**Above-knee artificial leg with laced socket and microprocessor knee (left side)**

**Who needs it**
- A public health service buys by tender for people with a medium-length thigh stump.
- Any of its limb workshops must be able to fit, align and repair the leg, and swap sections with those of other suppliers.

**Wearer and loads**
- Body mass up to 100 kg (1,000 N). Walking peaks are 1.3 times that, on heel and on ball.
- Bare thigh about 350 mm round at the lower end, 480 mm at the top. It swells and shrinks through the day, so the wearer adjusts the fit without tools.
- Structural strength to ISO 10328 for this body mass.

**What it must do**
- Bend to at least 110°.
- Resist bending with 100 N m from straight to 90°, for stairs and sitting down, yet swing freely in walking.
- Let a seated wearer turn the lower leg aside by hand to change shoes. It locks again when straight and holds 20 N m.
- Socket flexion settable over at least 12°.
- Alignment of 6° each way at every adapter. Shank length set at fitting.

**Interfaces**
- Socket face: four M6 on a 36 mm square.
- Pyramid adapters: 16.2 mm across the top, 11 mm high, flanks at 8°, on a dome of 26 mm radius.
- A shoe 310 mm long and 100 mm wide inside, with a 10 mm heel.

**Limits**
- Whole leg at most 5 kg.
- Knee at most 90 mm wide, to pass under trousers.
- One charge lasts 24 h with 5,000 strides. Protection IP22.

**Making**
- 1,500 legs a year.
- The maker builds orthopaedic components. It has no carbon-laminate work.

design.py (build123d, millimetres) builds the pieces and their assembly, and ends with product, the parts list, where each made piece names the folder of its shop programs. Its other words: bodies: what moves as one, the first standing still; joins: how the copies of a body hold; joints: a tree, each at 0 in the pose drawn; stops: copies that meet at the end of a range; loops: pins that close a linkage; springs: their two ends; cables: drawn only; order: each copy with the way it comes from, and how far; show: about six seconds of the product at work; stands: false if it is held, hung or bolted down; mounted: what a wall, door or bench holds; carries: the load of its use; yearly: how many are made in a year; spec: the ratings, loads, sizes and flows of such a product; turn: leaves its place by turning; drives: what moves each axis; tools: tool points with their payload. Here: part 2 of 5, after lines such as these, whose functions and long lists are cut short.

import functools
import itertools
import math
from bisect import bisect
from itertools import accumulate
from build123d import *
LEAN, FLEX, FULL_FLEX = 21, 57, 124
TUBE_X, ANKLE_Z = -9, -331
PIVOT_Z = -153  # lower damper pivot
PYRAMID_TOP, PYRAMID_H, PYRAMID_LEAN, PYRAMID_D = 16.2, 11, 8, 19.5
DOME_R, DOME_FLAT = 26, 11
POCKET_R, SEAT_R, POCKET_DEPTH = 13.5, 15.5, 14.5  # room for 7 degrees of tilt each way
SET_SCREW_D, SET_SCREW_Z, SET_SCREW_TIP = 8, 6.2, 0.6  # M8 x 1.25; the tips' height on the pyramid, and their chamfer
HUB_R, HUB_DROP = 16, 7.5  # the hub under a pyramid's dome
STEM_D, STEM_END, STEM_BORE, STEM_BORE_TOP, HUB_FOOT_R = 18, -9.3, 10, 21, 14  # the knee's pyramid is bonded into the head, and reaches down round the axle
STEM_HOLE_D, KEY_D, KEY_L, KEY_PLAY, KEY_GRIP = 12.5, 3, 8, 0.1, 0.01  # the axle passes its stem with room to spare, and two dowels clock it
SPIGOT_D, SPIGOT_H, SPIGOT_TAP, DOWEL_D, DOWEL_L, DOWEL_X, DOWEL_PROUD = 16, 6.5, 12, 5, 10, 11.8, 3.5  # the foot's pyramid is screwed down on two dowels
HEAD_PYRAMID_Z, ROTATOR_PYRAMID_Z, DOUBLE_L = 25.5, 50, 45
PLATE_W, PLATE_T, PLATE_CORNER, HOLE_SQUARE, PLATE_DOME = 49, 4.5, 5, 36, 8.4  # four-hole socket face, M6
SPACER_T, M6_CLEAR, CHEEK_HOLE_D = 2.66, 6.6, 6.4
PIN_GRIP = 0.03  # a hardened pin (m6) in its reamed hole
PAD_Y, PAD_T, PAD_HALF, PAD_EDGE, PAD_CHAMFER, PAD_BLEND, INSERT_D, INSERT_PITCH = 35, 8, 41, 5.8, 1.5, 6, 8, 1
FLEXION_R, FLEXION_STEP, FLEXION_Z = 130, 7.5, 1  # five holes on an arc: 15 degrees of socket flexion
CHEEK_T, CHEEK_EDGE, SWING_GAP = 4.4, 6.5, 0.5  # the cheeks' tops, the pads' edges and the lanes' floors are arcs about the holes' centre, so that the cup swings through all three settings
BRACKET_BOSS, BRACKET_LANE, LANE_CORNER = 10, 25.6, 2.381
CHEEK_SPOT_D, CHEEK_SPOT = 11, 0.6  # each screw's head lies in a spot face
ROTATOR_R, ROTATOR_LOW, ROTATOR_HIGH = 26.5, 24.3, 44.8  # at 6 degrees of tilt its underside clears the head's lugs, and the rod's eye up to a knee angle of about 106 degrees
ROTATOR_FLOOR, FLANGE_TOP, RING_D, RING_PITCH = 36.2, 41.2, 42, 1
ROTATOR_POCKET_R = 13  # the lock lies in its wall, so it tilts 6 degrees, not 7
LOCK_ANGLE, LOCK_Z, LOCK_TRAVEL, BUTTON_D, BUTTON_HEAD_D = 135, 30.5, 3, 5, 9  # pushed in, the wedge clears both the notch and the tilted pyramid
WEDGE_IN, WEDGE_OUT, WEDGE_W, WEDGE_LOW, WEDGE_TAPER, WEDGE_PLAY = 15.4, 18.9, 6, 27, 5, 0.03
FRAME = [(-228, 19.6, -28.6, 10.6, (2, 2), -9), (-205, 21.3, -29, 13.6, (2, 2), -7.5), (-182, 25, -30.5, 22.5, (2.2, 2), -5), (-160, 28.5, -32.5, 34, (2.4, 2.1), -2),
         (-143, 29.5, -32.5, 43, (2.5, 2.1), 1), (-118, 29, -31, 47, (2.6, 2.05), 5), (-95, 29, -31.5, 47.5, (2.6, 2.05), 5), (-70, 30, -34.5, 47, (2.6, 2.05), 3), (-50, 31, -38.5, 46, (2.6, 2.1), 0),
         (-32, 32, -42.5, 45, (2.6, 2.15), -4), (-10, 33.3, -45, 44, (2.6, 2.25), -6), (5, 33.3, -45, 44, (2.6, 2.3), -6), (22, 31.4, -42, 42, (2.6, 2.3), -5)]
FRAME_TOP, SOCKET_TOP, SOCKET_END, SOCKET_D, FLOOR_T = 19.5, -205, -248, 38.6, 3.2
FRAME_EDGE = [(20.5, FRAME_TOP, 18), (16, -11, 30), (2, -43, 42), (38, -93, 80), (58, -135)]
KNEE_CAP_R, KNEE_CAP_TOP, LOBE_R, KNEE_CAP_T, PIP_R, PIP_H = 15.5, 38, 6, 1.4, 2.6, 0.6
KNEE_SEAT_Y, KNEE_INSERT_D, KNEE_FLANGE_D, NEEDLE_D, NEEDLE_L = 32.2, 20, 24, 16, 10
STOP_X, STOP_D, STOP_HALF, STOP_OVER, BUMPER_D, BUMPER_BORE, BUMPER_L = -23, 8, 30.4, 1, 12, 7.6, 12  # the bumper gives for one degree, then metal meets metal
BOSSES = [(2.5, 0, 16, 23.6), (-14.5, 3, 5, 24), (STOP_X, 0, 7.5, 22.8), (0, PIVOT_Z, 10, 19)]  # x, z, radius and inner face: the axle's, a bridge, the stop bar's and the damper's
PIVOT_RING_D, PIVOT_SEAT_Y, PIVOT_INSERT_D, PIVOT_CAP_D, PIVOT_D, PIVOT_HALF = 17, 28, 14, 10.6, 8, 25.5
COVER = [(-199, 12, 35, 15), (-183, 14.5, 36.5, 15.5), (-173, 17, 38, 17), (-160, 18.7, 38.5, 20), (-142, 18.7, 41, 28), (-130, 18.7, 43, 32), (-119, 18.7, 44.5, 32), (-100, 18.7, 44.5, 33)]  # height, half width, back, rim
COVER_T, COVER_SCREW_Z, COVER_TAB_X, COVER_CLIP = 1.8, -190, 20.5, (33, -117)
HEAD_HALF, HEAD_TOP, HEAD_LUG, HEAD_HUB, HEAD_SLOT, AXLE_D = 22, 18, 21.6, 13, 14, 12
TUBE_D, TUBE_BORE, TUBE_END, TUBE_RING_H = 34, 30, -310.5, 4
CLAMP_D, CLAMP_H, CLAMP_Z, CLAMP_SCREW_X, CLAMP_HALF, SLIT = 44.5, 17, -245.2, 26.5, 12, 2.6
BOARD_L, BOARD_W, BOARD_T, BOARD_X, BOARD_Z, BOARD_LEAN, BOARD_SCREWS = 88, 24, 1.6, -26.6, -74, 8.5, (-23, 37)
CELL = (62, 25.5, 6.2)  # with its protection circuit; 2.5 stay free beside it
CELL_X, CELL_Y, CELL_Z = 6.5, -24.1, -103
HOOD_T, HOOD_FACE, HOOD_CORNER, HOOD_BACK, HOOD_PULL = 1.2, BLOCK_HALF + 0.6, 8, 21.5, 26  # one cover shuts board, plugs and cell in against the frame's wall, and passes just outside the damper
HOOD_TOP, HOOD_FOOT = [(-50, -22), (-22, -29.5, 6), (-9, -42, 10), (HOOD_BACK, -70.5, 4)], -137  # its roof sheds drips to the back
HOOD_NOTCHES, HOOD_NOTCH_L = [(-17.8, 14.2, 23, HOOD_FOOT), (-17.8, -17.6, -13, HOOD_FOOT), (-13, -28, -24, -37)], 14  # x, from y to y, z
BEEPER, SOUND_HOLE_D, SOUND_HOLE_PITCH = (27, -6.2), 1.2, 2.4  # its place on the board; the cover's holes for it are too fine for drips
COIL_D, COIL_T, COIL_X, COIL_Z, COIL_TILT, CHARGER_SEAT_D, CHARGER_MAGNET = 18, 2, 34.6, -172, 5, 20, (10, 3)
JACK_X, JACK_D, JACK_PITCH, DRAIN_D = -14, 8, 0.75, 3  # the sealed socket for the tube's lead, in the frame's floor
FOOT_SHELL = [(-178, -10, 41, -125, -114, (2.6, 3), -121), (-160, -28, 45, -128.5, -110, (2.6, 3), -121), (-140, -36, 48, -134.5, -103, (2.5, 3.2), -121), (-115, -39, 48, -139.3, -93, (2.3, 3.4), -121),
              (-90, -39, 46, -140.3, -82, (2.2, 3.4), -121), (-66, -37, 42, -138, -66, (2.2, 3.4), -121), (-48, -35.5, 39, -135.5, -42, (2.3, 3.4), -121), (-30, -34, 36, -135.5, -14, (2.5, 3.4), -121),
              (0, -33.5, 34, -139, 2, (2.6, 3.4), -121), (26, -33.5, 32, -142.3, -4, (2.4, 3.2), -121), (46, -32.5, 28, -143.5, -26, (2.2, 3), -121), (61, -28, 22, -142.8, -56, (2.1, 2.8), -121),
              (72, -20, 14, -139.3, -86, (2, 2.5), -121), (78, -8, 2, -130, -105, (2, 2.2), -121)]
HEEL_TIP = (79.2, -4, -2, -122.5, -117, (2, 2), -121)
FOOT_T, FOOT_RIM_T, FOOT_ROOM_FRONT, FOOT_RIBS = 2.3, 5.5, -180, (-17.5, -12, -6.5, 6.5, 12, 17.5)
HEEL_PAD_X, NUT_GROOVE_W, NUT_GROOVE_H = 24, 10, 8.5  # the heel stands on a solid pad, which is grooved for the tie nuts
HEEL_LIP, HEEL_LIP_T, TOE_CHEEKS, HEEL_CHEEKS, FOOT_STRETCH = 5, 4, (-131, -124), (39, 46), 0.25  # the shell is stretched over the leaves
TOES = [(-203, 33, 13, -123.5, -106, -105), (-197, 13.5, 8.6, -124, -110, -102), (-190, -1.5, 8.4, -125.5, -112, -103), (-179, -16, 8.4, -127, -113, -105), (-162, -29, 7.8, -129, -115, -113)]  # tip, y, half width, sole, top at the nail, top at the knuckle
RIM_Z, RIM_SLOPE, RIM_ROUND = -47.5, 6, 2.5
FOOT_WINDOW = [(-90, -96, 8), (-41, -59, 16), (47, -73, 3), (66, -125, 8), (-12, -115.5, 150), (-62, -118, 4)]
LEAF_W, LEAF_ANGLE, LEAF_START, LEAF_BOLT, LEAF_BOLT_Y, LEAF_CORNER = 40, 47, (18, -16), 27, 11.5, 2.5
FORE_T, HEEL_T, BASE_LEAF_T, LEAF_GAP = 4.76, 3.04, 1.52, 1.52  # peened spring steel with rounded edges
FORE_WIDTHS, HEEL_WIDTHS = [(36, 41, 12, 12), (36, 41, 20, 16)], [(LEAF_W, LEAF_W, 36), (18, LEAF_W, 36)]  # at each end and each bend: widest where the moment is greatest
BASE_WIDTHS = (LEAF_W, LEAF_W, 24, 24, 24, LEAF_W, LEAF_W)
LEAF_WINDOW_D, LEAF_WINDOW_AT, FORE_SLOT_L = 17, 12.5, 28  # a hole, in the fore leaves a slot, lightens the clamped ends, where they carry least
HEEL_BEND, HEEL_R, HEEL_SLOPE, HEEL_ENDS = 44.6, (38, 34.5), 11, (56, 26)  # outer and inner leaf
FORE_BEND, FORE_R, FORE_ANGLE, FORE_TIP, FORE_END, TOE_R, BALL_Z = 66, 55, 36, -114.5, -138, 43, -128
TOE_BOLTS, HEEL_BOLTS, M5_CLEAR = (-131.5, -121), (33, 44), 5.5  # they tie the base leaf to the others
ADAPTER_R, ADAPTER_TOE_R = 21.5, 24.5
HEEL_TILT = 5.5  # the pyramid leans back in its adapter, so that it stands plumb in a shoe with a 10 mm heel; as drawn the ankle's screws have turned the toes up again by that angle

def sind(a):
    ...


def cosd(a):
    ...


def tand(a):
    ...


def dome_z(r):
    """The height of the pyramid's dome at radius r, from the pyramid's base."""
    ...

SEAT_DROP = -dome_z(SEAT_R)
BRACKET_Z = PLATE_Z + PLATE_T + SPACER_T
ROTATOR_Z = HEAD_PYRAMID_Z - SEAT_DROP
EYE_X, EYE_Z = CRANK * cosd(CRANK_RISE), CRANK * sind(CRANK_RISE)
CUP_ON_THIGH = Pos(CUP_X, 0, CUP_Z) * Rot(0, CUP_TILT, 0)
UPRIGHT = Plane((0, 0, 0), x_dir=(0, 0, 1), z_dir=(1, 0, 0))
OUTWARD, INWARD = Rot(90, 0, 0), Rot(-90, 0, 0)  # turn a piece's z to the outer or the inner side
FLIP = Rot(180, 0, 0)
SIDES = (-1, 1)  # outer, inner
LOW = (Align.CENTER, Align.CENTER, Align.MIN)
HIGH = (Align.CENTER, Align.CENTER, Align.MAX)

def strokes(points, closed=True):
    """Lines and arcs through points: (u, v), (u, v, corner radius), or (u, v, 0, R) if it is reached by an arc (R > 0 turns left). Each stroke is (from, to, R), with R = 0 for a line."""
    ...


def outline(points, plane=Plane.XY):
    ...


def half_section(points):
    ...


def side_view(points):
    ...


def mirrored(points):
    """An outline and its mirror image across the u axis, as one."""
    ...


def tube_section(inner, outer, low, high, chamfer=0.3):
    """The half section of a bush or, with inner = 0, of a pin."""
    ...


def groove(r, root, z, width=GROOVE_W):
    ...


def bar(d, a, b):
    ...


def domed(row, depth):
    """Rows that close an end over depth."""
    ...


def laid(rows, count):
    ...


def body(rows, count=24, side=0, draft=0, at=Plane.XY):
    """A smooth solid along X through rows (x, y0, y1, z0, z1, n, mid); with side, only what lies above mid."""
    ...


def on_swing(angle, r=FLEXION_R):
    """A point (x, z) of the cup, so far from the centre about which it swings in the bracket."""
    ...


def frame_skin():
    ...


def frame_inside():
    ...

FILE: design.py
def cover_rows(wall=0.0):
    rows = [(z, wall - half, half - wall, rim - 9, back - wall, (4.5, 2), rim - bool(wall)) for z, half, back, rim in COVER]
    return domed((rows[0][0] + wall, *rows[0][1:]), 13 - wall) + rows[1:-1] + [(rows[-1][0] + bool(wall), *rows[-1][1:])]


def rear_opening():
    """The frame's opening for the rear cover; it widens toward the back."""
    faces = []
    for x, grow in ((5, 0), (60, 0.7)):
        side = [(r[2] + 0.1 + grow, r[0]) for r in laid(cover_rows(), 28)[2:]]
        with BuildSketch(Plane.YZ.offset(x)) as sketch:
            with BuildLine():
                Spline(*[(-y, z) for y, z in side[::-1]], (0, COVER[0][0] - 0.3 - grow), *side)
                Polyline(side[-1], (side[-1][0], -60), (-side[-1][0], -60), (-side[-1][0], side[-1][1]))
            make_face()
        faces.append(sketch.sketch.face())
    return Solid.make_loft([f.outer_wire() for f in faces], True)


def knee_cap_outline(grow):
    r, lobe = KNEE_CAP_R + grow, LOBE_R + grow
    half = [(r * cosd(a), r * sind(a)) for a in (0, 30, 60, 90, 120)] + [(-13.5, 8.8 + grow), (-18.5, lobe + 0.3), (STOP_X, lobe), (STOP_X - lobe * 0.71, lobe * 0.71), (STOP_X - lobe, 0)]
    points = half + [(x, -y) for x, y in half[-2:0:-1]]
    return Wire([Edge.make_spline(points, periodic=True)])


KNEE_SIDES = [OUTWARD, INWARD]
PIVOT_SIDES = [Pos(0, 0, PIVOT_Z) * side for side in KNEE_SIDES]
BOARD_AT = Pos(BOARD_X, 0, BOARD_Z) * Rot(0, -BOARD_LEAN, 0) * UPRIGHT.location * Rot(0, 0, 180)  # its plugs are at the top, in a finger's reach
CELL_AT = Plane((CELL_X, CELL_Y, CELL_Z), x_dir=(0, 0, 1), z_dir=(0, 1, 0)).location
SENSOR_TURN, SENSOR_HOLE_R, SENSOR_HOLE_D, LEAD_SLEEVE_Y, LEAD_SLEEVE_L = 197, 15.2, 3, 26, 7
SENSOR_HOLE = (SENSOR_HOLE_R * cosd(SENSOR_TURN), SENSOR_HOLE_R * sind(SENSOR_TURN))
COVER_TAB = [(9.5, SOCKET_TOP - 1), (12.5, SOCKET_TOP - 1), (14.5, -199), (14.5, -195.5), (COVER_TAB_X, -194.5), (COVER_TAB_X, -186), (15, -186), (15, -191.5), (9.5, -193)]


def cover_tab():
    with BuildPart() as part:
        extrude(side_view(COVER_TAB), amount=4, both=True)
    return part.part


def frame_room():
    """The frame's inside, with its bosses, a pad for the cell, and ledges for the cover's barbs."""
    with BuildPart() as part:
        add(frame_inside())
        for x, z, r, y in BOSSES:
            with Locations(*[Pos(x, 0, z) * side * Pos(0, 0, y) for side in KNEE_SIDES]):
                Cone(r, r + 1, 12, align=LOW, mode=Mode.SUBTRACT)
        with Locations(*[BOARD_AT * Pos(x, 0, 0) for x in BOARD_SCREWS]):
            Cone(4, 2.6, 12, align=HIGH, mode=Mode.SUBTRACT)
        with Locations(CELL_AT):
            Box(CELL[0] - 8, CELL[1] - 8, 6, align=HIGH, mode=Mode.SUBTRACT)
        with Locations((COVER_CLIP[0] + 0.2, 0, COVER_CLIP[1])):
            Box(15, 50, 10, align=(Align.MIN, Align.CENTER, Align.CENTER), mode=Mode.SUBTRACT)
        add(cover_tab(), mode=Mode.SUBTRACT)
    return part.part


def frame_top_cut():
    with BuildPart() as part:
        extrude(side_view([(-90, 60), (-90, FRAME_TOP), *FRAME_EDGE, (90, FRAME_EDGE[-1][1]), (90, 60)]).moved(Pos(0, 80, 0)), amount=160, dir=(0, -1, 0))
    return part.part


def frame_outside():
    """The frame's outer body, with the tube's socket."""
    with BuildPart() as part:
        add(frame_skin())
        with Locations((TUBE_X, 0, SOCKET_END)):
            Cylinder(SOCKET_D / 2, FRAME[0][0] - SOCKET_END, align=LOW)
    return part.part


FRAME_BORES = [(KNEE_INSERT_D, 0, 0), (STOP_D, STOP_X, 0), (PIVOT_INSERT_D, 0, PIVOT_Z)]
FRAME_SEATS = [(KNEE_FLANGE_D + 0.5, 0, KNEE_SEAT_Y), (PIVOT_RING_D + 0.5, PIVOT_Z, PIVOT_SEAT_Y)]  # spot faces for the inserts' flanges, which set the end float
SLIT_H, PILOT_D, PILOT_L, COVER_SCREW_D, DRAIN_Z = 28, 1.9, 5.8, 3, SOCKET_TOP + DRAIN_D / 2 + 0.2


def frame_blank():
    with BuildPart() as part:
        add(frame_outside())
        add(frame_top_cut(), mode=Mode.SUBTRACT)
        add(rear_opening(), mode=Mode.SUBTRACT)
        add(cover_tab())
        add(frame_room(), mode=Mode.SUBTRACT)
    return part.part


def make_frame():
    with BuildPart() as part:
        add(frame_blank())
        with Locations((TUBE_X, 0, SOCKET_END)):
            Cylinder(TUBE_D / 2, SOCKET_TOP - FLOOR_T - SOCKET_END, align=LOW, mode=Mode.SUBTRACT)  # the tube's end bears on the floor
        with BuildSketch(Plane.YZ.offset(TUBE_X)):
            with Locations((0, SOCKET_END)):
                SlotOverall(2 * SLIT_H, SLIT, rotation=90)
        extrude(amount=SOCKET_D, mode=Mode.SUBTRACT)
        for d, x, z in FRAME_BORES:
            add(bar(d, (x, -40, z), (x, 40, z)), mode=Mode.SUBTRACT)
        for (d, z, y), way in itertools.product(FRAME_SEATS, SIDES):
            add(bar(d, (0, way * y, z), (0, way * 40, z)), mode=Mode.SUBTRACT)
        add(bar(SENSOR_HOLE_D, (SENSOR_HOLE[0], -40, SENSOR_HOLE[1]), (SENSOR_HOLE[0], 0, SENSOR_HOLE[1])), mode=Mode.SUBTRACT)
        add(bar(COVER_SCREW_D, (5, 0, COVER_SCREW_Z), (COVER_TAB_X, 0, COVER_SCREW_Z)), mode=Mode.SUBTRACT)
        add(bar(DRAIN_D, (5, 0, DRAIN_Z), (20, 0, DRAIN_Z)), mode=Mode.SUBTRACT)
        add(bar(JACK_D, (JACK_X, 0, SOCKET_TOP - FLOOR_T), (JACK_X, 0, SOCKET_TOP)), mode=Mode.SUBTRACT)
        with Locations(*[BOARD_AT * Pos(x, 0, 0) for x in BOARD_SCREWS]):
            Cylinder(PILOT_D / 2, PILOT_L, align=HIGH, mode=Mode.SUBTRACT)
    return part.part


def hood_body(wall=0.0):
    """The board's cover as a solid that reaches out through the frame's front and outer wall; with wall, its inside."""
    face = -HOOD_FACE - wall
    plan = [(-60, 45), (-60, -45), (30, -45), (30, face), (face, face, HOOD_CORNER + wall), (face, 45)]
    with BuildPart() as part:
        with BuildSketch(Plane.XZ):
            add(outline([*HOOD_TOP, (HOOD_BACK, HOOD_FOOT + 0.5, 2), (-50, HOOD_FOOT - 1)]))
            if wall:
                offset(amount=-wall)
        extrude(amount=45, both=True)
        extrude(outline(plan), amount=150, dir=(0, 0, -1), mode=Mode.INTERSECT)
    return part.part


def hood_wall():
    with BuildPart() as part:
        add(hood_body())
        add(hood_body(HOOD_T), mode=Mode.SUBTRACT)
        add(frame_inside(), mode=Mode.INTERSECT)
    return part.part


def hood_notch(x, y0, y1, z):
    """A slot for leads, open toward the frame's wall."""
    dx, dy, draft = HOOD_NOTCH_L * cosd(HOOD_PULL), HOOD_NOTCH_L * sind(HOOD_PULL), HOOD_NOTCH_L * tand(2)
    return extrude(outline([(x, y0), (x, y1), (x - dx, y1 - dy + draft), (x - dx, y0 - dy - draft)], Plane.XY.offset(z)), amount=6, both=True, mode=Mode.PRIVATE)


def make_board_cover():
    beeper = (BOARD_AT * Pos(*BEEPER, BOARD_T)).position
    grille = Plane((-HOOD_FACE - HOOD_T / 2, beeper.Y + 1, beeper.Z), x_dir=(0, 0, 1), z_dir=(cosd(HOOD_PULL), sind(HOOD_PULL), 0))
    with BuildPart() as part:
        add(hood_wall())
        add([hood_notch(*sizes) for sizes in HOOD_NOTCHES], mode=Mode.SUBTRACT)
        with BuildSketch(grille):
            with GridLocations(SOUND_HOLE_PITCH, SOUND_HOLE_PITCH, 3, 2):
                Circle(SOUND_HOLE_D / 2)
        extrude(amount=3, both=True, mode=Mode.SUBTRACT)
    return part.part


def make_lead_seal(sizes):
    """The sealant that fills one of the cover's slots round its leads."""
    with BuildPart() as part:
        add(hood_wall())
        add(hood_notch(*sizes), mode=Mode.INTERSECT)
    return part.part

COIL_AT = Pos(COIL_X, 0, COIL_Z) * Rot(0, COIL_TILT, 0) * UPRIGHT.location
COVER_SCREW_AT = Pos(COVER_TAB_X, 0, COVER_SCREW_Z) * UPRIGHT.location


def cover_fittings():
    """What stands inside the rear cover: a flat with a rim for the coil, and the screw's boss."""
    r = COIL_D / 2 + 0.2
    with BuildPart() as part:
        add(turned([(0, 0), (r, 0), (r + 0.15, -1), (r + 1.5, -1), (r + 3, 7), (0, 7)]).moved(COIL_AT))
        with Locations(COVER_SCREW_AT):
            Cone(4.4, 4.8, 18, align=LOW)
    return part.part


def cover_wells():
    """The screw's well, and the seat in which the magnet holds the charger."""
    with BuildPart() as part:
        add(turned([(0, 0), (1.7, 0), (1.7, 2), (3.1, 2), (3.4, 24), (0, 24)]).moved(COVER_SCREW_AT))
        add(turned([(0, COVER_T), (CHARGER_SEAT_D / 2, COVER_T), (CHARGER_SEAT_D / 2 + 0.6, 6), (0, 6)]).moved(COIL_AT))
    return part.part


def cover_clips():
    x, z = COVER_CLIP
    with BuildPart() as part:
        for way in (-1, 1):
            half = COVER[-1][1]
            barb = [(x - 4, half - 1.5), (x - 4, half - 0.4), (x - 0.5, half + 1.1), (x, half + 1.1), (x, half - 1.5)]
            extrude(outline([(u, way * v) for u, v in barb], Plane.XY.offset(z)), amount=4, both=True)
    return part.part


def cover_body(wall=0.0):
    whole = body(cover_rows(wall), 28, side=1, draft=1.5, at=UPRIGHT)
    return whole if wall else whole.split(Plane((COVER[-1][3], 0, COVER[-1][0] - 0.1), z_dir=(0.02, 0, 1)), keep=Keep.BOTTOM)


def make_rear_cover():
    with BuildPart() as part:
        add(cover_body())
        add(cover_body(COVER_T), mode=Mode.SUBTRACT)
        add(cover_fittings() & cover_body(COVER_T / 2))
        add(cover_clips())
        add(cover_wells(), mode=Mode.SUBTRACT)
    return part.part


def knee_cap_body(wall=0.0):
    """The outer side's cap, in the shank's frame: a low dome over the axle, and a lobe with a pip over the stop bar."""
    lobe_fall = Plane((-11, -KNEE_CAP_TOP + wall, 0), x_dir=(1, -0.3, 0), z_dir=(-0.3, -1, 0))
    with BuildPart() as part:
        rows = [(0.4, 12 + wall), (0.27, 9.5), (0.14, 7), (0, 4.8), (-0.3, 2.8), (-1, 1.2 + wall / 2), (wall / 2 - 2.2, wall)]  # growth of the outline, depth under the top
        add(Solid.make_loft([knee_cap_outline(grow - wall).moved(OUTWARD * Pos(0, 0, KNEE_CAP_TOP - depth)) for grow, depth in (rows[::2] if wall else rows)], bool(wall)))
        split(bisect_by=lobe_fall, keep=Keep.BOTTOM)
        if not wall:
            for r in (4, 9):
                revolve(outline([(r - 0.6, -KNEE_CAP_TOP), (r, 0.35 - KNEE_CAP_TOP), (r + 0.6, -KNEE_CAP_TOP)]), Axis.Y, mode=Mode.SUBTRACT)
            with Locations(lobe_fall.location * Pos(STOP_X + 10.5, 0, 0)):
                Cone(PIP_R, PIP_R - 2 * PIP_H, PIP_H, align=LOW)
    return part.part


@functools.cache
def make_outer_knee_cap():
    with BuildPart() as part:
        add(knee_cap_body())
        add(knee_cap_body(KNEE_CAP_T), mode=Mode.SUBTRACT)
        add(frame_skin(), mode=Mode.SUBTRACT)
    return part.part


def make_inner_knee_cap():
    with BuildPart() as part:
        add(mirror(make_outer_knee_cap(), Plane.XZ, mode=Mode.PRIVATE))
    return part.part


def make_top_trim():
    _, half, front, back, n, mid = FRAME[-1]
    rows = [(FRAME_TOP + up, inset - half - 0.3, half + 0.3 - inset, front - 0.5 + inset, back, n, mid) for up, inset in ((0, 0.3), (2.5, 1), (4.5, 2.4), (6.5, 5.5))]
    with BuildPart() as part:
        add(body(rows, 5, at=UPRIGHT))
        split(bisect_by=Plane((-8, 0, FRAME_TOP + 1.3), z_dir=(0.135, 0, 1)), keep=Keep.BOTTOM)
        split(bisect_by=Plane((-8, 0, 0), z_dir=(1, 0, 0)), keep=Keep.BOTTOM)
        with Locations((0, 0, FRAME_TOP)):
            Cone(ROTATOR_R + 1.5, ROTATOR_R + 2.3, 8, align=LOW, mode=Mode.SUBTRACT)  # room for the rotator's tilt
            Box(49, 2 * HEAD_HALF + 1.4, 8, align=LOW, mode=Mode.SUBTRACT)
    return part.part


# ---- Foot

def toe(tip, y, half, sole, nail, knuckle):
    full, drift = (2.5, 2.8), -0.05 * y
    rows = [(tip + 24, y - half, y + half, sole - 1.5, (nail + knuckle) / 2 + 1, full, sole + 6), (tip + 42, y - half, y + half, sole - 2, knuckle, full, sole + 8),
            (tip + 60, y - half + drift, y + half + drift, sole - 1, knuckle + 0.5, full, sole + 9), (tip + 84, y - half / 2 + 4 * drift, y + half / 2 + 4 * drift, sole + 1, knuckle - 1, full, sole + 9)]
    with BuildPart() as part:
        add(body(domed((tip, y - half, y + half, sole, nail, full, sole + 6), 0.7 * half + 2) + rows, 26))
        with BuildSketch(Plane((tip + 0.9 * half + 3, y, nail - 0.9), x_dir=(1, 0, (knuckle - nail) / 70), z_dir=((nail - knuckle) / 70, 0, 1))):  # nail
            RectangleRounded(1.2 * half, 1.2 * half, 0.45 * half)
        extrude(amount=6, mode=Mode.SUBTRACT)
    return part.part


RIM_PLANE = Plane((0, 0, RIM_Z), x_dir=(cosd(RIM_SLOPE), 0, -sind(RIM_SLOPE)), z_dir=(sind(RIM_SLOPE), 0, cosd(RIM_SLOPE)))


@functools.cache
def foot_skin():
    with BuildPart() as part:
        add(body([*FOOT_SHELL, HEEL_TIP], 35))
        for sizes in TOES:
            add(toe(*sizes))
        split(bisect_by=RIM_PLANE, keep=Keep.BOTTOM)
        fillet(part.faces().filter_by(RIM_PLANE).sort_by(SortBy.AREA)[-1].edges(), RIM_ROUND)
    return part.part


def foot_room(wall):
    rows = [r for r in FOOT_SHELL[:-1] if r[0] > FOOT_ROOM_FRONT]
    def thick(k, i):
        a, b = rows[max(k - 1, 0)], rows[min(k + 1, len(rows) - 1)]
        return wall * math.hypot(1, (b[i] - a[i]) / (b[0] - a[0])) * (1 if i % 2 else -1)
    inside = [(r[0], *(r[i] + thick(k, i) for i in range(1, 5)), *r[5:]) for k, r in enumerate(rows)]
    return body(inside if wall > FOOT_T else inside + [(FOOT_SHELL[-1][0] - wall, -7, 1, -130, -106, *FOOT_SHELL[-1][5:])], 32)


def heel_lip():
    """The lip that snaps over the leaves' tails."""
    x = HEEL_ENDS[0] - FOOT_STRETCH
    top, lip = heel_line(x, HEEL_T) - FOOT_STRETCH, heel_line(x - HEEL_LIP, HEEL_T) - FOOT_STRETCH
    with BuildPart() as part:
        extrude(side_view([(85, top + 1), (x + 1, top), (x - HEEL_LIP, lip), (x - HEEL_LIP, lip + HEEL_LIP_T - 2), (x, top + HEEL_LIP_T + 1), (85, top + HEEL_LIP_T + 1)]), amount=LEAF_W / 2, both=True)
    return part.part


def foot_hollow():
    """The shell's inside: a bead at the rim, a pad under the heel, low ribs under the ball, pockets for the leaves' tips, and cheeks that flank them."""
    bead, tip, sole, roof = RIM_PLANE.offset(-4), FORE_END + FOOT_STRETCH, BALL_Z - BASE_LEAF_T, BALL_Z + FORE_T - FOOT_STRETCH
    toe_rib = [(-102, sole), (tip, sole), (tip, roof), (-124, roof), (-112, -85), (FOOT_ROOM_FRONT, -85), (FOOT_ROOM_FRONT, -150), (-100, -150)]
    ball_rib, tail = [(-102, sole), (-160, sole), (-160, -150), (-100, -150)], HEEL_ENDS[0] - FOOT_STRETCH
    pad = [(x, heel_line(x, -BASE_LEAF_T)) for x in (HEEL_PAD_X, tail - 0.4)]
    heel_rib = [(tail - 2, heel_line(tail - 2, -BASE_LEAF_T - 1)), pad[1], (tail + 0.6, heel_line(tail, HEEL_T) + 2), (85, heel_line(tail, HEEL_T) + 2), (85, -150), (tail, -150)]
    with BuildPart() as part:
        add(foot_room(FOOT_T))
        split(bisect_by=bead, keep=Keep.BOTTOM)
        add(foot_room(FOOT_RIM_T).split(bead.offset(-1), keep=Keep.TOP))
        for y in FOOT_RIBS:
            for rib in (toe_rib, heel_rib) if abs(y) < FORE_WIDTHS[1][-1] / 2 else (ball_rib,):
                extrude(outline(rib, Plane.XZ.offset(y)), amount=FOOT_T / 2, both=True, mode=Mode.SUBTRACT)
        with BuildPart(mode=Mode.SUBTRACT):
            extrude(side_view([*pad, (tail + 1, -150), (HEEL_PAD_X - 2, -150)]), amount=LEAF_W / 2, both=True)
            with Locations(HEEL_TIES[0] * Pos(0, 0, -BASE_LEAF_T)):
                Box(80, NUT_GROOVE_W, 2 * NUT_GROOVE_H, mode=Mode.SUBTRACT)
        add(heel_lip(), mode=Mode.SUBTRACT)
        for (x, top), way in itertools.product([*((x, roof + 2) for x in TOE_CHEEKS), *((x, heel_line(x, HEEL_T) + 1) for x in HEEL_CHEEKS)], SIDES):
            edge = LEAF_W / 2 - FOOT_STRETCH
            cheek = [(way * y, z) for y, z in ((edge, -150), (edge, top - 1), (edge + 1, top), (55, top), (55, -150))]
            extrude(outline(cheek, Plane.YZ.offset(x)), amount=FOOT_T / 2, both=True, mode=Mode.SUBTRACT)
    return part.part


def foot_window():
    with BuildPart() as part:
        extrude(outline(FOOT_WINDOW, Plane.XZ.offset(14)), amount=60, dir=(0, -1, 0))
        add(heel_lip(), mode=Mode.SUBTRACT)
    return part.part


def make_foot_shell():
    with BuildPart() as part:
        add(foot_skin())
        add(foot_hollow(), mode=Mode.SUBTRACT)
        add(foot_window(), mode=Mode.SUBTRACT)
    return part.part


def on_leaves(along, deep):
    """A point of the clamped stack of leaves: along from its upper end, deep from its top face."""
    return (LEAF_START[0] - along * cosd(LEAF_ANGLE) + deep * sind(LEAF_ANGLE), LEAF_START[1] - along * sind(LEAF_ANGLE) - deep * cosd(LEAF_ANGLE))


FORE_DEEP = [k * (FORE_T + LEAF_GAP) for k in range(3)]  # the leaves stand apart in the clamp, and touch only at their tips
HEEL_DEEP = [FORE_DEEP[2] + k * (HEEL_T + LEAF_GAP) for k in range(2)]
STACK_T = HEEL_DEEP[1] + HEEL_T
HEEL_CENTRE = on_leaves(HEEL_BEND, HEEL_DEEP[0] + HEEL_R[0])
LEAF_PLANE = Plane((LEAF_START[0], 0, LEAF_START[1]), x_dir=(-cosd(LEAF_ANGLE), 0, -sind(LEAF_ANGLE)), z_dir=(sind(LEAF_ANGLE), 0, -cosd(LEAF_ANGLE)))
LEAF_CLAMP = LEAF_PLANE.location * Pos(LEAF_BOLT, 0, 0)
LEAF_BOLTS = [LEAF_CLAMP * Pos(0, way * LEAF_BOLT_Y, 0) for way in SIDES]
BOLT_HOLES = [(place, M6_CLEAR) for place in LEAF_BOLTS]
LEAF_WINDOW = LEAF_PLANE.location * Pos(LEAF_WINDOW_AT, 0, 0)
CLAMP_HOLES = [*BOLT_HOLES, (LEAF_WINDOW, LEAF_WINDOW_D)]


def heel_line(x, up=0.0):
    """The height of the outer heel leaf's underside along its tail, or of a line that lies so far above it."""
    return HEEL_CENTRE[1] + (up - HEEL_R[0]) / cosd(HEEL_SLOPE) - (x - HEEL_CENTRE[0]) * tand(HEEL_SLOPE)


# On the base leaf's top face; z points toward the screw's head.
TOE_TIES = [Pos(x, 0, BALL_Z) * FLIP for x in TOE_BOLTS]
HEEL_TIES = [Pos(x, 0, heel_line(x)) * Rot(0, HEEL_SLOPE, 0) for x in HEEL_BOLTS]


def fore_path(k):
    """The lower face of forefoot leaf k, from the clamp on: the lower leaf runs out to the toe, and the upper one's tip bears on it."""
    turn = tand((LEAF_ANGLE - FORE_ANGLE) / 2)
    deep, low, up = FORE_DEEP[k] + FORE_T, FORE_DEEP[1] + FORE_T, (1 - k) * FORE_T
    x, z = on_leaves(FORE_BEND + low * turn, low)
    corner = (x - (z - BALL_Z) / tand(FORE_ANGLE) - up * tand(FORE_ANGLE / 2), BALL_Z + up, TOE_R + k * FORE_T)
    return [on_leaves(0, deep), (*on_leaves(FORE_BEND + deep * turn, deep), FORE_R + deep), corner, (FORE_END if k else FORE_TIP, BALL_Z + up)]


def heel_path(k):
    """The outer face of heel leaf k, from its tail to the clamp."""
    x, z = on_leaves(0, HEEL_DEEP[k])
    corner = on_leaves((z - heel_line(x, k * HEEL_T)) / (sind(LEAF_ANGLE) + cosd(LEAF_ANGLE) * tand(HEEL_SLOPE)), HEEL_DEEP[k])
    return [(HEEL_ENDS[k], heel_line(HEEL_ENDS[k], k * HEEL_T)), (*corner, HEEL_R[k]), on_leaves(4 * k + 1, HEEL_DEEP[k])]


def base_path():
    """The base leaf's lower face, from heel to toe."""
    sole = BALL_Z - BASE_LEAF_T
    heel = [(x, heel_line(x, -BASE_LEAF_T)) for x in (HEEL_ENDS[0] - 0.3, HEEL_PAD_X + 4, -2)]
    return [*heel[:2], (*heel[2], 60), (-40, -109.5, 50), (-88, sole, 40), (-110, sole), (FORE_END, sole)]


def leaf_strokes(path, widths):
    """The strokes of a leaf's path, each with its widths at both ends: a bend keeps its width, and the straights taper."""
    straights, out = 0, []
    for a, b, r in strokes(path, False):
        out.append((a, b, r, widths[straights], widths[straights + (not r)]))
        straights += not r
    return out


def leaf(path, thickness, widths, holes=(), ties=(), slot=0):
    runs = leaf_strokes(path, widths)
    with BuildPart() as part:
        for k, (a, b, r, w0, w1) in enumerate(runs):
            chord = Vector(b[0] - a[0], 0, b[1] - a[1])
            if r:
                half = math.degrees(math.asin(chord.length / 2 / r))
                start, end = (Vector(p) + Vector(chord.Z, -chord.X).normalized().rotate(Axis.Z, way * half) * thickness for p, way in ((a, -1), (b, 1)))
                extrude(side_view([a, (*b, 0, r), (end.X, end.Y), (start.X, start.Y, 0, -r - thickness)]), amount=w0 / 2, both=True)
            else:
                plan = mirrored([(0, w0 / 2, LEAF_CORNER * (k == 0)), (chord.length, w1 / 2, LEAF_CORNER * (k == len(runs) - 1))])
                up = Vector(chord.Z, 0, -chord.X).normalized()
                extrude(outline(plan, Plane((a[0], 0, a[1]), x_dir=chord, z_dir=up)), amount=thickness, dir=up)
        for place, d in holes:
            with Locations(place):
                Cylinder(d / 2, STACK_T + 1, align=LOW, mode=Mode.SUBTRACT)
        for place in ties:
            with Locations(place):
                Cylinder(M5_CLEAR / 2, 2 * FORE_T + 1, mode=Mode.SUBTRACT)
        if slot:
            with BuildSketch(LEAF_WINDOW):
                SlotOverall(slot, LEAF_WINDOW_D, rotation=90)
            extrude(amount=STACK_T, mode=Mode.SUBTRACT)
    return part.part


def make_upper_fore_leaf():
    return leaf(fore_path(0), FORE_T, FORE_WIDTHS[0], BOLT_HOLES, slot=FORE_SLOT_L)


def make_lower_fore_leaf():
    return leaf(fore_path(1), FORE_T, FORE_WIDTHS[1], BOLT_HOLES, TOE_TIES, slot=FORE_SLOT_L)


def make_outer_heel_leaf():
    return leaf(heel_path(0), HEEL_T, HEEL_WIDTHS[0], CLAMP_HOLES, HEEL_TIES)


def make_inner_heel_leaf():
    return leaf(heel_path(1), HEEL_T, HEEL_WIDTHS[1], BOLT_HOLES)


def make_base_leaf():
    return leaf(base_path(), BASE_LEAF_T, BASE_WIDTHS, ties=TOE_TIES + HEEL_TIES)


LEAF_PLATE, LEAF_PLATE_T = (18, 38, 4), 4.76
LEAF_SHIM, LEAF_SHIM_OFF = (40, LEAF_W - 2, 6), 6  # its holes lie off the middle, so that one way round it reaches the adapter's front edge
LEAF_SHIMS = [LEAF_CLAMP * Pos(0, 0, deep - LEAF_GAP) * Rot(0, 0, turn) for deep, turn in ((FORE_DEEP[1], 0), (HEEL_DEEP[0], 180), (HEEL_DEEP[1], 180))]


def leaf_packing(sizes, thickness, off=0):
    with BuildPart() as part:
        with BuildSketch():
            with Locations((off, 0)):
                RectangleRounded(*sizes)
            with GridLocations(0, 2 * LEAF_BOLT_Y, 1, 2):
                Circle(M6_CLEAR / 2, mode=Mode.SUBTRACT)
        extrude(amount=thickness)
    return part.part


def make_leaf_plate():
    return leaf_packing(LEAF_PLATE, LEAF_PLATE_T)


def make_leaf_shim():
    return leaf_packing(LEAF_SHIM, LEAF_GAP, LEAF_SHIM_OFF)


ADAPTER_END, ADAPTER_TAP, ADAPTER_SEAT, ADAPTER_WELL_D, M8_CLEAR = -59, 12, -20, 13.5, 8.5  # the pyramid's screw lies in a well over the leaves
ADAPTER_TOP, HUB_SEAT_D, SPIGOT_SEAT = dome_z(HUB_R) - 0.6, 2 * HUB_R + 0.2, -HUB_DROP - SPIGOT_H - 0.5
FOOT_ADAPTER = [(0, ADAPTER_TOP), (HUB_R + 0.6, ADAPTER_TOP), (ADAPTER_R, -9, 4), (ADAPTER_R, -15), (ADAPTER_R - 1.8, -35, 0, 112), (ADAPTER_TOE_R, ADAPTER_END + 2, 0, 56), (ADAPTER_TOE_R, ADAPTER_END), (0, ADAPTER_END)]
DOME_CENTRE = Pos(0, 0, dome_z(DOME_R))
PYRAMID_ON_FOOT = DOME_CENTRE * Rot(0, HEEL_TILT, 0) * DOME_CENTRE.inverse()
DOWELS = [Pos(way * DOWEL_X, 0, -HUB_DROP) for way in SIDES]
ADAPTER_BORE = [(0, 0), (HUB_SEAT_D / 2, 0), (HUB_SEAT_D / 2, -HUB_DROP), (SPIGOT_D / 2 + 0.4, -HUB_DROP), (SPIGOT_D / 2, -HUB_DROP - 0.4), (SPIGOT_D / 2, SPIGOT_SEAT), (M8_CLEAR / 2, SPIGOT_SEAT),
                (M8_CLEAR / 2, ADAPTER_SEAT), (ADAPTER_WELL_D / 2, ADAPTER_SEAT), (ADAPTER_WELL_D / 2, ADAPTER_END), (0, ADAPTER_END)]


def make_foot_adapter():
    with BuildPart() as part:
        revolve(half_section(FOOT_ADAPTER), Axis.Z)
        split(bisect_by=LEAF_PLANE, keep=Keep.BOTTOM)
        add(turned(ADAPTER_BORE).moved(PYRAMID_ON_FOOT), mode=Mode.SUBTRACT)
        with Locations(*LEAF_BOLTS):
            Cylinder(3, ADAPTER_TAP, align=HIGH, mode=Mode.SUBTRACT)
        with Locations(*[PYRAMID_ON_FOOT * place for place in DOWELS]):
            Cylinder((DOWEL_D - PIN_GRIP) / 2, DOWEL_L - DOWEL_PROUD, align=HIGH, mode=Mode.SUBTRACT)
    return part.part


# ---- Turned pieces are half sections (radius, height), turned about z.

def turned(points):
    with BuildPart() as part:
        revolve(half_section(points), Axis.Z)
    return part.part


def set_screw_place(k, length=0.0):
    """Set screw k of a receiver whose face is at z = 0: z points outward along the screw, from its tip or, with length, from its outer end."""
    reach = PYRAMID_TOP / 2 - (PYRAMID_H - SET_SCREW_Z) * tand(PYRAMID_LEAN)
    return Rot(0, 0, 90 * k) * Pos(reach, 0, SET_SCREW_Z + SEAT_DROP) * Rot(0, 90 + PYRAMID_LEAN, 0) * Pos(0, 0, length)


def ankle_screw_place(k, length):
    """Set screw k of the ankle, run in until the edge of its tip meets the leaning pyramid."""
    screw = Plane(Pos(0, 0, -SEAT_DROP) * set_screw_place(k))
    flank = Plane(PYRAMID_ON_FOOT * screw.location)
    lean = screw.z_dir.dot(flank.z_dir)
    return set_screw_place(k, length + ((flank.origin - screw.origin).dot(flank.z_dir) + (SET_SCREW_D / 2 - SET_SCREW_TIP) * math.sqrt(1 - lean ** 2)) / lean)


def receiver_section(z=0.0, way=1, pocket=POCKET_R):
    """A receiver's spherical seat, from its pocket's wall out to its face at z."""
    return [(pocket, z + way * (SEAT_DROP + dome_z(pocket) + 0.02)), (SEAT_R + 0.03, z, 0, -way * DOME_R)]


def dome_section(r, z=0.0):
    """A pyramid's blank and its dome, from radius r in to the axis; the pyramid's base is at z."""
    return [(r, z + dome_z(r)), (DOME_FLAT, z, 0, DOME_R), (PYRAMID_D / 2, z), (PYRAMID_D / 2, z + PYRAMID_H - 0.5), (PYRAMID_D / 2 - 0.5, z + PYRAMID_H), (0, z + PYRAMID_H)]


PYRAMID_BASE = PYRAMID_TOP / 2 - PYRAMID_H * tand(PYRAMID_LEAN)


def pyramid_flanks(z=0.0):
    with BuildPart() as part:
        for k in range(4):
            flank = [(PYRAMID_BASE, z), (14, z), (14, z + PYRAMID_H + 1), (PYRAMID_TOP / 2 + tand(PYRAMID_LEAN), z + PYRAMID_H + 1)]
            extrude(outline(flank, Plane.XZ.rotated((0, 0, 90 * k))), amount=12, both=True)
    return part.part


STEM_R, STEM_LOW, KEYS = STEM_D / 2 - 0.03, STEM_END - HEAD_PYRAMID_Z, [(0, way * DOWEL_X) for way in SIDES]
PYRAMID = [(0, STEM_BORE_TOP - HEAD_PYRAMID_Z), (STEM_BORE / 2, STEM_BORE_TOP - HEAD_PYRAMID_Z), (STEM_BORE / 2, STEM_LOW), (STEM_R - 0.6, STEM_LOW), (STEM_R, STEM_LOW + 0.6), (STEM_R, -HUB_DROP, 0.6),
           (HUB_FOOT_R, -HUB_DROP), (HUB_R, dome_z(HUB_R) - 0.5), *dome_section(HUB_R)]


def make_pyramid():
    with BuildPart() as part:
        revolve(half_section(PYRAMID), Axis.Z)
        add(pyramid_flanks(), mode=Mode.SUBTRACT)
        add(bar(STEM_HOLE_D, (0, -STEM_D, -HEAD_PYRAMID_Z), (0, STEM_D, -HEAD_PYRAMID_Z)), mode=Mode.SUBTRACT)
        with Locations(*[(*key, -HUB_DROP) for key in KEYS]):
            Cylinder((KEY_D + KEY_PLAY) / 2, DOWEL_PROUD + 0.5, align=LOW, mode=Mode.SUBTRACT)
    return part.part


SPIGOT_LOW, PYRAMID_SCREW_D, DOWEL_PLAY = -HUB_DROP - SPIGOT_H, 8, 0.03
FOOT_PYRAMID = [(0, SPIGOT_LOW + SPIGOT_TAP), (PYRAMID_SCREW_D / 2, SPIGOT_LOW + SPIGOT_TAP), (PYRAMID_SCREW_D / 2, SPIGOT_LOW), (SPIGOT_D / 2 - 0.53, SPIGOT_LOW), (SPIGOT_D / 2 - 0.03, SPIGOT_LOW + 0.5),
                (SPIGOT_D / 2 - 0.03, -HUB_DROP), (HUB_R - 0.3, -HUB_DROP), (HUB_R, 0.3 - HUB_DROP), *dome_section(HUB_R)]


def make_foot_pyramid():
    with BuildPart() as part:
        revolve(half_section(FOOT_PYRAMID), Axis.Z)
        add(pyramid_flanks(), mode=Mode.SUBTRACT)
        with Locations(*DOWELS):
            Cylinder((DOWEL_D + DOWEL_PLAY) / 2, DOWEL_PROUD + 0.7, align=LOW, mode=Mode.SUBTRACT)
    return part.part


PLATE_HOLES = [(x * HOLE_SQUARE / 2, y * HOLE_SQUARE / 2) for x in (-1, 1) for y in (-1, 1)]
SINK_D = 13.44  # ISO 10642 M6
PLATE_POCKET_D, PLATE_POCKET_Z = 22, -8.9


def plate_blank():
    with BuildPart() as part:
        revolve(half_section([(0, -PLATE_DOME - 1), (18, -PLATE_DOME - 1), (18, -PLATE_DOME), (17.2, 1 - PLATE_DOME), *dome_section(17.2)]), Axis.Z)
        add(pyramid_flanks(), mode=Mode.SUBTRACT)
        with BuildSketch(Plane.XY.offset(-PLATE_DOME)):
            RectangleRounded(PLATE_W, PLATE_W, PLATE_CORNER)
        extrude(amount=-PLATE_T)
        chamfer(part.faces().filter_by(Plane.XY).filter_by_position(Axis.Z, -PLATE_DOME - 0.1, -PLATE_DOME + 0.1)[0].outer_wire().edges(), 0.5)
    return part.part


def make_pyramid_plate():
    with BuildPart() as part:
        add(plate_blank())
        revolve(half_section([(0, -PLATE_DOME - PLATE_T), (PLATE_POCKET_D / 2, -PLATE_DOME - PLATE_T), *drill_step(PLATE_POCKET_D, 0, PLATE_POCKET_Z, 1)]), Axis.Z, mode=Mode.SUBTRACT)
        with Locations(*[(x, y, -PLATE_DOME) for x, y in PLATE_HOLES]):
            Cylinder(M6_CLEAR / 2, PLATE_T, align=HIGH, mode=Mode.SUBTRACT)
            Cone(M6_CLEAR / 2, SINK_D / 2, (SINK_D - M6_CLEAR) / 2, align=HIGH, mode=Mode.SUBTRACT)
    return part.part


def make_spacer():
    with BuildPart() as part:
        with BuildSketch():
            RectangleRounded(PLATE_W, PLATE_W, PLATE_CORNER)
            with Locations(*PLATE_HOLES):
                Circle(M6_CLEAR / 2, mode=Mode.SUBTRACT)
            Circle(BRACKET_HOLE_D / 2, mode=Mode.SUBTRACT)
        extrude(amount=SPACER_T)
    return part.part


CHEEK_Y = PAD_Y + 0.05
CHEEK_SEAT = CHEEK_Y + CHEEK_T - CHEEK_SPOT
CUP_ON_BRACKET = Pos(0, 0, -BRACKET_Z) * CUP_ON_THIGH


def on_bracket(angle, r=FLEXION_R):
    x, z = on_swing(angle, r)
    return tuple((CUP_ON_BRACKET * Pos(x, 0, z)).position)[::2]


CHEEK_HOLES = [on_bracket(k * FLEXION_STEP) for k in (-1, 0, 1)]
CHEEK_R, LANE_R = FLEXION_R - CHEEK_EDGE, FLEXION_R + PAD_EDGE + SWING_GAP
BRACKET_PLAN = mirrored([(PLATE_W / 2, PLATE_W / 2 + 6, 5), (12, CHEEK_Y + CHEEK_T, 10), (-52, CHEEK_Y + CHEEK_T, 1), (-52, CHEEK_Y - 3, 1), (-42, BRACKET_LANE - 5, 5), (-PLATE_W / 2 - 1, 10, 10)])
CHEEK_CHIN = [(-38, -1), (-52, 8)]
CHEEK_TOP = [(-52, CHEEK_HOLES[0][1]), (*on_bracket(-FLEXION_STEP, CHEEK_R), 0, -8), (*on_bracket(FLEXION_STEP + 1, CHEEK_R), 0, CHEEK_R), (*on_bracket(FLEXION_STEP + 2.9, CHEEK_R + 1.4), 0, -7),
             (13, 6, 16), (30, 6)]  # at the rear it runs out into the floor at its full thickness
BRACKET_H, BRACKET_HOLE_D = 23.5, 28  # the hole lightens the bracket and the spacer


def bracket_lane(way):
    """The lane in which a pad of the cup swings."""
    centre = on_bracket(0, 0)
    axis = Axis((centre[0], 0, centre[1]), (0, -1, 0))
    lane = [(way * y, centre[1] - r, corner) for y, r, corner in ((BRACKET_LANE, FLEXION_R - 15, 0), (BRACKET_LANE, LANE_R, LANE_CORNER), (CHEEK_Y, LANE_R, LANE_CORNER), (CHEEK_Y, FLEXION_R - 15, 0))]
    with BuildPart() as part:
        revolve(outline(lane, Plane.YZ.offset(centre[0])).rotate(axis, -30), axis, 60)
    return part.part


def make_flexion_bracket():
    with BuildPart() as part:
        extrude(outline(BRACKET_PLAN), amount=BRACKET_H, dir=(0, 0, 1))
        with Locations((0, 0, BRACKET_BOSS)):
            Box(120, 2 * CHEEK_Y, BRACKET_H, align=LOW, mode=Mode.SUBTRACT)
        for way in SIDES:
            add(bracket_lane(way), mode=Mode.SUBTRACT)
            waste = [(-60, -1), *CHEEK_CHIN, *CHEEK_TOP, (30, 30), (-60, 30)]
            extrude(outline(waste, Plane.XZ.offset(way * BRACKET_LANE)), amount=20, dir=(0, -way, 0), mode=Mode.SUBTRACT)
        for x, z in CHEEK_HOLES:
            for way in SIDES:
                for d, floor in ((CHEEK_HOLE_D, CHEEK_Y - 1), (CHEEK_SPOT_D, CHEEK_SEAT)):
                    add(bar(d, (x, way * floor, z), (x, way * 45, z)), mode=Mode.SUBTRACT)
        with Locations(*PLATE_HOLES):
            Cylinder(3, BRACKET_BOSS, align=LOW, mode=Mode.SUBTRACT)
        Cylinder(BRACKET_HOLE_D / 2, BRACKET_BOSS, align=LOW, mode=Mode.SUBTRACT)
    return part.part

DOUBLE_R, DOUBLE_WAIST, DOUBLE_FLAT = 21, 17.3, 17.5
DOUBLE_SIDE = [(17.5, 0), (DOUBLE_R, 3.5), (DOUBLE_R, 12.5), (DOUBLE_WAIST, 19)]
DOUBLE = [*receiver_section(), *DOUBLE_SIDE, *[(r, DOUBLE_L - z) for r, z in DOUBLE_SIDE[::-1]], (SEAT_R + 0.03, DOUBLE_L), (*receiver_section(DOUBLE_L, -1)[0], 0, -DOME_R)]
DOUBLE_ENDS = [Location(), Pos(0, 0, DOUBLE_L) * FLIP]
FLAT_L = 19


def make_double_adapter():
    with BuildPart() as part:
        revolve(half_section(DOUBLE), Axis.Z)
        for end in DOUBLE_ENDS:
            with Locations(*[end * set_screw_place(k) for k in range(4)]):
                Cylinder(SET_SCREW_D / 2, 20, align=LOW, mode=Mode.SUBTRACT)
            with Locations(*[end * Rot(0, 0, 45 + 90 * k) * Pos(DOUBLE_FLAT + 5, 0, 0) for k in range(4)]):
                Box(10, 30, FLAT_L, align=LOW, mode=Mode.SUBTRACT)
    return part.part


# ---- Rotator

LOCK = Rot(0, 0, LOCK_ANGLE)
BUTTON_AT = LOCK * Pos(0, 0, LOCK_Z) * Rot(0, 90, 0)
SLOT_END, SPRING_SEAT_R, SPRING_SEAT_D, BUTTON_HEAD_R, BUTTON_THREAD_D = 20.3, 21.2, 8, 28.1, 3
RUN_R, RUN_H, SCALLOP_D, SLOT_CORNER = 16.3, 2.7, 17, 1.6  # pushed in, the wedge runs round in the top's hollow
RUN_CORNER, HUB_FILLET, NOTCH_CORNER = 1, 1.6, 0.762  # the throat between hollow and hub carries the whole leg
SCALLOP_R = BUTTON_HEAD_R - LOCK_TRAVEL  # the scallop's floor stops the button
RING_CORE_R, RING_RELIEF = (RING_D - RING_PITCH) / 2, 1.6
HOUSING = [(ROTATOR_POCKET_R, ROTATOR_FLOOR), *receiver_section(ROTATOR_Z, pocket=ROTATOR_POCKET_R), (17.5, ROTATOR_LOW), (ROTATOR_R - 2, ROTATOR_LOW), (ROTATOR_R, 32.5, 0, 19.5), (ROTATOR_R - 2.8, ROTATOR_HIGH - 1.2, 0, 23.5),
           (ROTATOR_R - 4.4, ROTATOR_HIGH, 0, 2.2), (RING_D / 2, ROTATOR_HIGH), (RING_D / 2, FLANGE_TOP), (RING_D / 2 + 0.2, FLANGE_TOP), (RING_D / 2 + 0.2, FLANGE_TOP - RING_RELIEF), (RING_CORE_R, FLANGE_TOP - RING_RELIEF),
           (RING_CORE_R, ROTATOR_FLOOR)]


def make_rotator_housing():
    with BuildPart() as part:
        revolve(half_section(HOUSING), Axis.Z)
        with Locations(*[Pos(0, 0, ROTATOR_Z) * set_screw_place(k) for k in range(4)]):
            Cylinder(SET_SCREW_D / 2, 24, align=LOW, mode=Mode.SUBTRACT)
        with Locations(BUTTON_AT):
            for d, floor in ((BUTTON_D, WEDGE_OUT), (SPRING_SEAT_D, SPRING_SEAT_R), (SCALLOP_D, SCALLOP_R)):
                with Locations((0, 0, floor)):
                    Cylinder(d / 2, 10, align=LOW, mode=Mode.SUBTRACT)
        with BuildSketch(Plane(LOCK * Pos(SLOT_END, 0, WEDGE_LOW - 0.1))):  # the wedge's slot
            RectangleRounded(12, WEDGE_W, SLOT_CORNER, align=(Align.MAX, Align.CENTER))
        extrude(amount=ROTATOR_FLOOR - WEDGE_LOW + 0.1, mode=Mode.SUBTRACT)
    return part.part


def wedge_plan(start, end):
    """The taper of the lock's wedge and of its notch, between two radii."""
    return mirrored([(r, (WEDGE_W - WEDGE_PLAY) / 2 - (r - WEDGE_IN) * tand(WEDGE_TAPER)) for r in (end, start)])


TOP_R = RING_CORE_R - 0.03


def rotator_top_section(stock=0.0):
    """With stock, as it is turned: its rim and its running face are ground after hardening."""
    floor, rim, edge = ROTATOR_FLOOR - stock, TOP_R + stock, 0.5 + 2 * stock
    return [(0, 44.5), (8.5, 44.5), (12.5, ROTATOR_FLOOR + RUN_H, 2), (RUN_R, ROTATOR_FLOOR + RUN_H, RUN_CORNER), (RUN_R, floor), (rim - edge, floor), (rim, floor + edge), (rim, FLANGE_TOP - 0.3 - stock),
            (TOP_R - 0.3, FLANGE_TOP), (HUB_R, FLANGE_TOP, HUB_FILLET), *dome_section(HUB_R, ROTATOR_PYRAMID_Z)]


def make_rotator_top():
    with BuildPart() as part:
        revolve(half_section(rotator_top_section()), Axis.Z)
        add(pyramid_flanks(ROTATOR_PYRAMID_Z), mode=Mode.SUBTRACT)
        with BuildPart(mode=Mode.SUBTRACT) as notch:  # the one notch in which the leg is straight
            extrude(outline(wedge_plan(WEDGE_IN - 1, TOP_R + 1), Plane(LOCK * Pos(0, 0, ROTATOR_FLOOR - 1))), amount=RUN_H + 1, dir=(0, 0, 1))
            fillet(notch.faces().sort_by(Axis.Z)[-1].edges().sort_by(SortBy.LENGTH)[-2:], NOTCH_CORNER)
    return part.part


ROTATOR_RING = [(HUB_R + HUB_FILLET + 0.2, FLANGE_TOP), (RING_D / 2, FLANGE_TOP), (RING_D / 2, ROTATOR_HIGH - 0.5), (RING_D / 2 - 0.5, ROTATOR_HIGH), (HUB_R + 0.4, ROTATOR_HIGH),
                (HUB_R + 0.4, FLANGE_TOP + HUB_FILLET - 0.2)]  # it clears the hub and its fillet: the flange's rim centres the top
RING_SPANNER_R, RING_SPANNER_D, RING_SPANNER_DEPTH = 18.4, 2, 2.2


def make_rotator_ring():
    """It is run down on the top's flange until that has no play, and bonded there."""
    with BuildPart() as part:
        revolve(half_section(ROTATOR_RING), Axis.Z)
        with Locations(*[(way * RING_SPANNER_R, 0, ROTATOR_HIGH) for way in SIDES]):
            Cylinder(RING_SPANNER_D / 2, RING_SPANNER_DEPTH, align=HIGH, mode=Mode.SUBTRACT)
    return part.part


WEDGE_HEAD = 2
WEDGE_TOP = ROTATOR_FLOOR - 0.1 + WEDGE_HEAD


def make_lock_wedge():
    """The button's spring draws its tapered head into the notch until it has no play."""
    with BuildPart() as part:
        with Locations(((WEDGE_IN + WEDGE_OUT) / 2, 0, WEDGE_LOW)):
            Box(WEDGE_OUT - WEDGE_IN, WEDGE_W - WEDGE_PLAY, ROTATOR_FLOOR - 0.1 - WEDGE_LOW, align=LOW)
        extrude(outline(wedge_plan(WEDGE_IN, WEDGE_OUT), Plane.XY.offset(WEDGE_TOP)), amount=WEDGE_HEAD, dir=(0, 0, -1))
        add(bar(BUTTON_THREAD_D, (WEDGE_IN, 0, LOCK_Z), (WEDGE_OUT, 0, LOCK_Z)), mode=Mode.SUBTRACT)
    return part.part


BUTTON_RELIEF = 0.9
BUTTON = [(0, WEDGE_IN), (BUTTON_THREAD_D / 2 - 0.3, WEDGE_IN), (BUTTON_THREAD_D / 2, WEDGE_IN + 0.3), *groove(BUTTON_THREAD_D / 2, 1.15, WEDGE_OUT - BUTTON_RELIEF / 2, BUTTON_RELIEF)[:3], (BUTTON_D / 2 - 0.05, WEDGE_OUT),
          (BUTTON_D / 2 - 0.05, BUTTON_HEAD_R), (BUTTON_HEAD_D / 2, BUTTON_HEAD_R), (BUTTON_HEAD_D / 2, BUTTON_HEAD_R + 2, 1), (0, BUTTON_HEAD_R + 2)]


def make_button():
    return turned(BUTTON)


BUTTON_SPRING = dict(wire=0.6, outer=7.2, active_coils=3, free_length=10, fitted_length=BUTTON_HEAD_R - SPRING_SEAT_R)


def coil_spring(sizes):
    with BuildPart() as part:
        Cylinder(sizes["outer"] / 2, sizes["fitted_length"], align=LOW)
        Cylinder(sizes["outer"] / 2 - sizes["wire"], sizes["fitted_length"], align=LOW, mode=Mode.SUBTRACT)
    return part.part


def make_button_spring():
    return coil_spring(BUTTON_SPRING)


# ---- Knee

def heel_point(along, across):
    """A point by the head's heel, which meets the stop bar at full flexion."""
    a = FULL_FLEX - 180
    return (along * cosd(a) - across * sind(a), along * sind(a) + across * cosd(a))


HEAD_OUTLINE = [(-28.5, 2.5, 1), (-HEAD_HUB, 2.5, 5), (-HEAD_HUB, -HEAD_HUB, 10.4), (HEAD_HUB * tand((FULL_FLEX - 90) / 2), -HEAD_HUB, 8), (*heel_point(HEAD_HUB, STOP_D / 2), 5),
                (*heel_point(28, STOP_D / 2), 1.5), (34, 0, 5), (34, HEAD_LUG, 10), (20, HEAD_LUG, 5), (15, HEAD_TOP, 6.7), (-17, HEAD_TOP, 8), (-28.5, 8, 3)]
HEAD_SLOT_X, ROD_PIN_D, ROD_PIN_GRIP, AXLE_GRIP = 12.5, 8, 0.03, 0.035
SADDLE_D = STOP_D + 0.2
SADDLE = (STOP_X * cosd(STOP_OVER), -STOP_X * sind(STOP_OVER) - (SADDLE_D - STOP_D) / 2)  # the nose is hollowed to the bar, so that it bears on a face
NOSE_SLOT_X, NOSE_CORNER = -HEAD_HUB - 2, 3.2
HEEL_HOLE = (13, 20, -3.5)  # diameter and place; it lightens the head


def make_knee_head():
    with BuildPart() as part:
        extrude(side_view(HEAD_OUTLINE), amount=HEAD_HALF, both=True)
        with Locations((HEAD_SLOT_X + 15, 0, 0)):
            Box(30, HEAD_SLOT, 60, mode=Mode.SUBTRACT)
        with BuildSketch(Plane((NOSE_SLOT_X, 0, BUMPER_D / 2))):  # the bumper's slot
            RectangleRounded(30, HEAD_SLOT, NOSE_CORNER, align=(Align.MAX, Align.CENTER))
        extrude(amount=-BUMPER_D, mode=Mode.SUBTRACT)
        for d, x, z in ((AXLE_D - AXLE_GRIP, 0, 0), (ROD_PIN_D - ROD_PIN_GRIP, EYE_X, EYE_Z), (SADDLE_D, *SADDLE), HEEL_HOLE):
            add(bar(d, (x, -30, z), (x, 30, z)), mode=Mode.SUBTRACT)
        add(bar(STEM_D, (0, 0, -20), (0, 0, HEAD_TOP)), mode=Mode.SUBTRACT)
        with Locations((0, 0, HEAD_TOP)):
            Cone(STEM_D / 2, STEM_D / 2 + 0.6, 0.6, align=HIGH, mode=Mode.SUBTRACT)
            with Locations(*KEYS):
                Cylinder((KEY_D - KEY_GRIP) / 2, KEY_L - DOWEL_PROUD, align=HIGH, mode=Mode.SUBTRACT)
    return part.part


AXLE_HALF, AXLE_BORE, SENSOR_MAGNET, MAGNET_CUP_D, MAGNET_CUP_H = 33, 7.5, (6, 2.5), 8, 3.5


def axle_section(stock=0.0):
    return [*tube_section(AXLE_BORE / 2, AXLE_D / 2 + stock, -AXLE_HALF, AXLE_HALF, 0.8 + stock)[:-1], (MAGNET_CUP_D / 2, AXLE_HALF), (MAGNET_CUP_D / 2, AXLE_HALF - MAGNET_CUP_H), (AXLE_BORE / 2, AXLE_HALF - MAGNET_CUP_H)]


def make_axle():
    return turned(axle_section())


MAGNET_CUP = [(0, 0), (MAGNET_CUP_D / 2 - 0.05, 0), (MAGNET_CUP_D / 2 - 0.05, MAGNET_CUP_H), (SENSOR_MAGNET[0] / 2 + 0.05, MAGNET_CUP_H), (SENSOR_MAGNET[0] / 2 + 0.05, MAGNET_CUP_H - SENSOR_MAGNET[1]), (0, MAGNET_CUP_H - SENSOR_MAGNET[1])]


def make_magnet_cup():
    """Keeps the steel axle from shorting the sensor magnet's field."""
    return turned(MAGNET_CUP)


INSERT_IN, INSERT_OUT, SENSOR_Y, SENSOR_D, SENSOR_T, SENSOR_KEY = HEAD_HALF + 1.05, KNEE_SEAT_Y + 3.8, AXLE_HALF + 0.6, 18, 2.4, 4  # the insert centres the angle sensor on the axle, and keys it
KNEE_INSERT = [(NEEDLE_D / 2 - 0.01, INSERT_IN), (KNEE_INSERT_D / 2 - 0.43, INSERT_IN), (KNEE_INSERT_D / 2 - 0.03, INSERT_IN + 0.4), (KNEE_INSERT_D / 2 - 0.03, KNEE_SEAT_Y), (KNEE_FLANGE_D / 2, KNEE_SEAT_Y),
               (KNEE_FLANGE_D / 2, INSERT_OUT - 0.3), (KNEE_FLANGE_D / 2 - 0.3, INSERT_OUT), (SENSOR_D / 2 + 0.35, INSERT_OUT), (SENSOR_D / 2 + 0.05, INSERT_OUT - 0.3), (SENSOR_D / 2 + 0.05, SENSOR_Y),
               (NEEDLE_D / 2 + 0.29, SENSOR_Y), (NEEDLE_D / 2 - 0.01, SENSOR_Y - 0.3)]
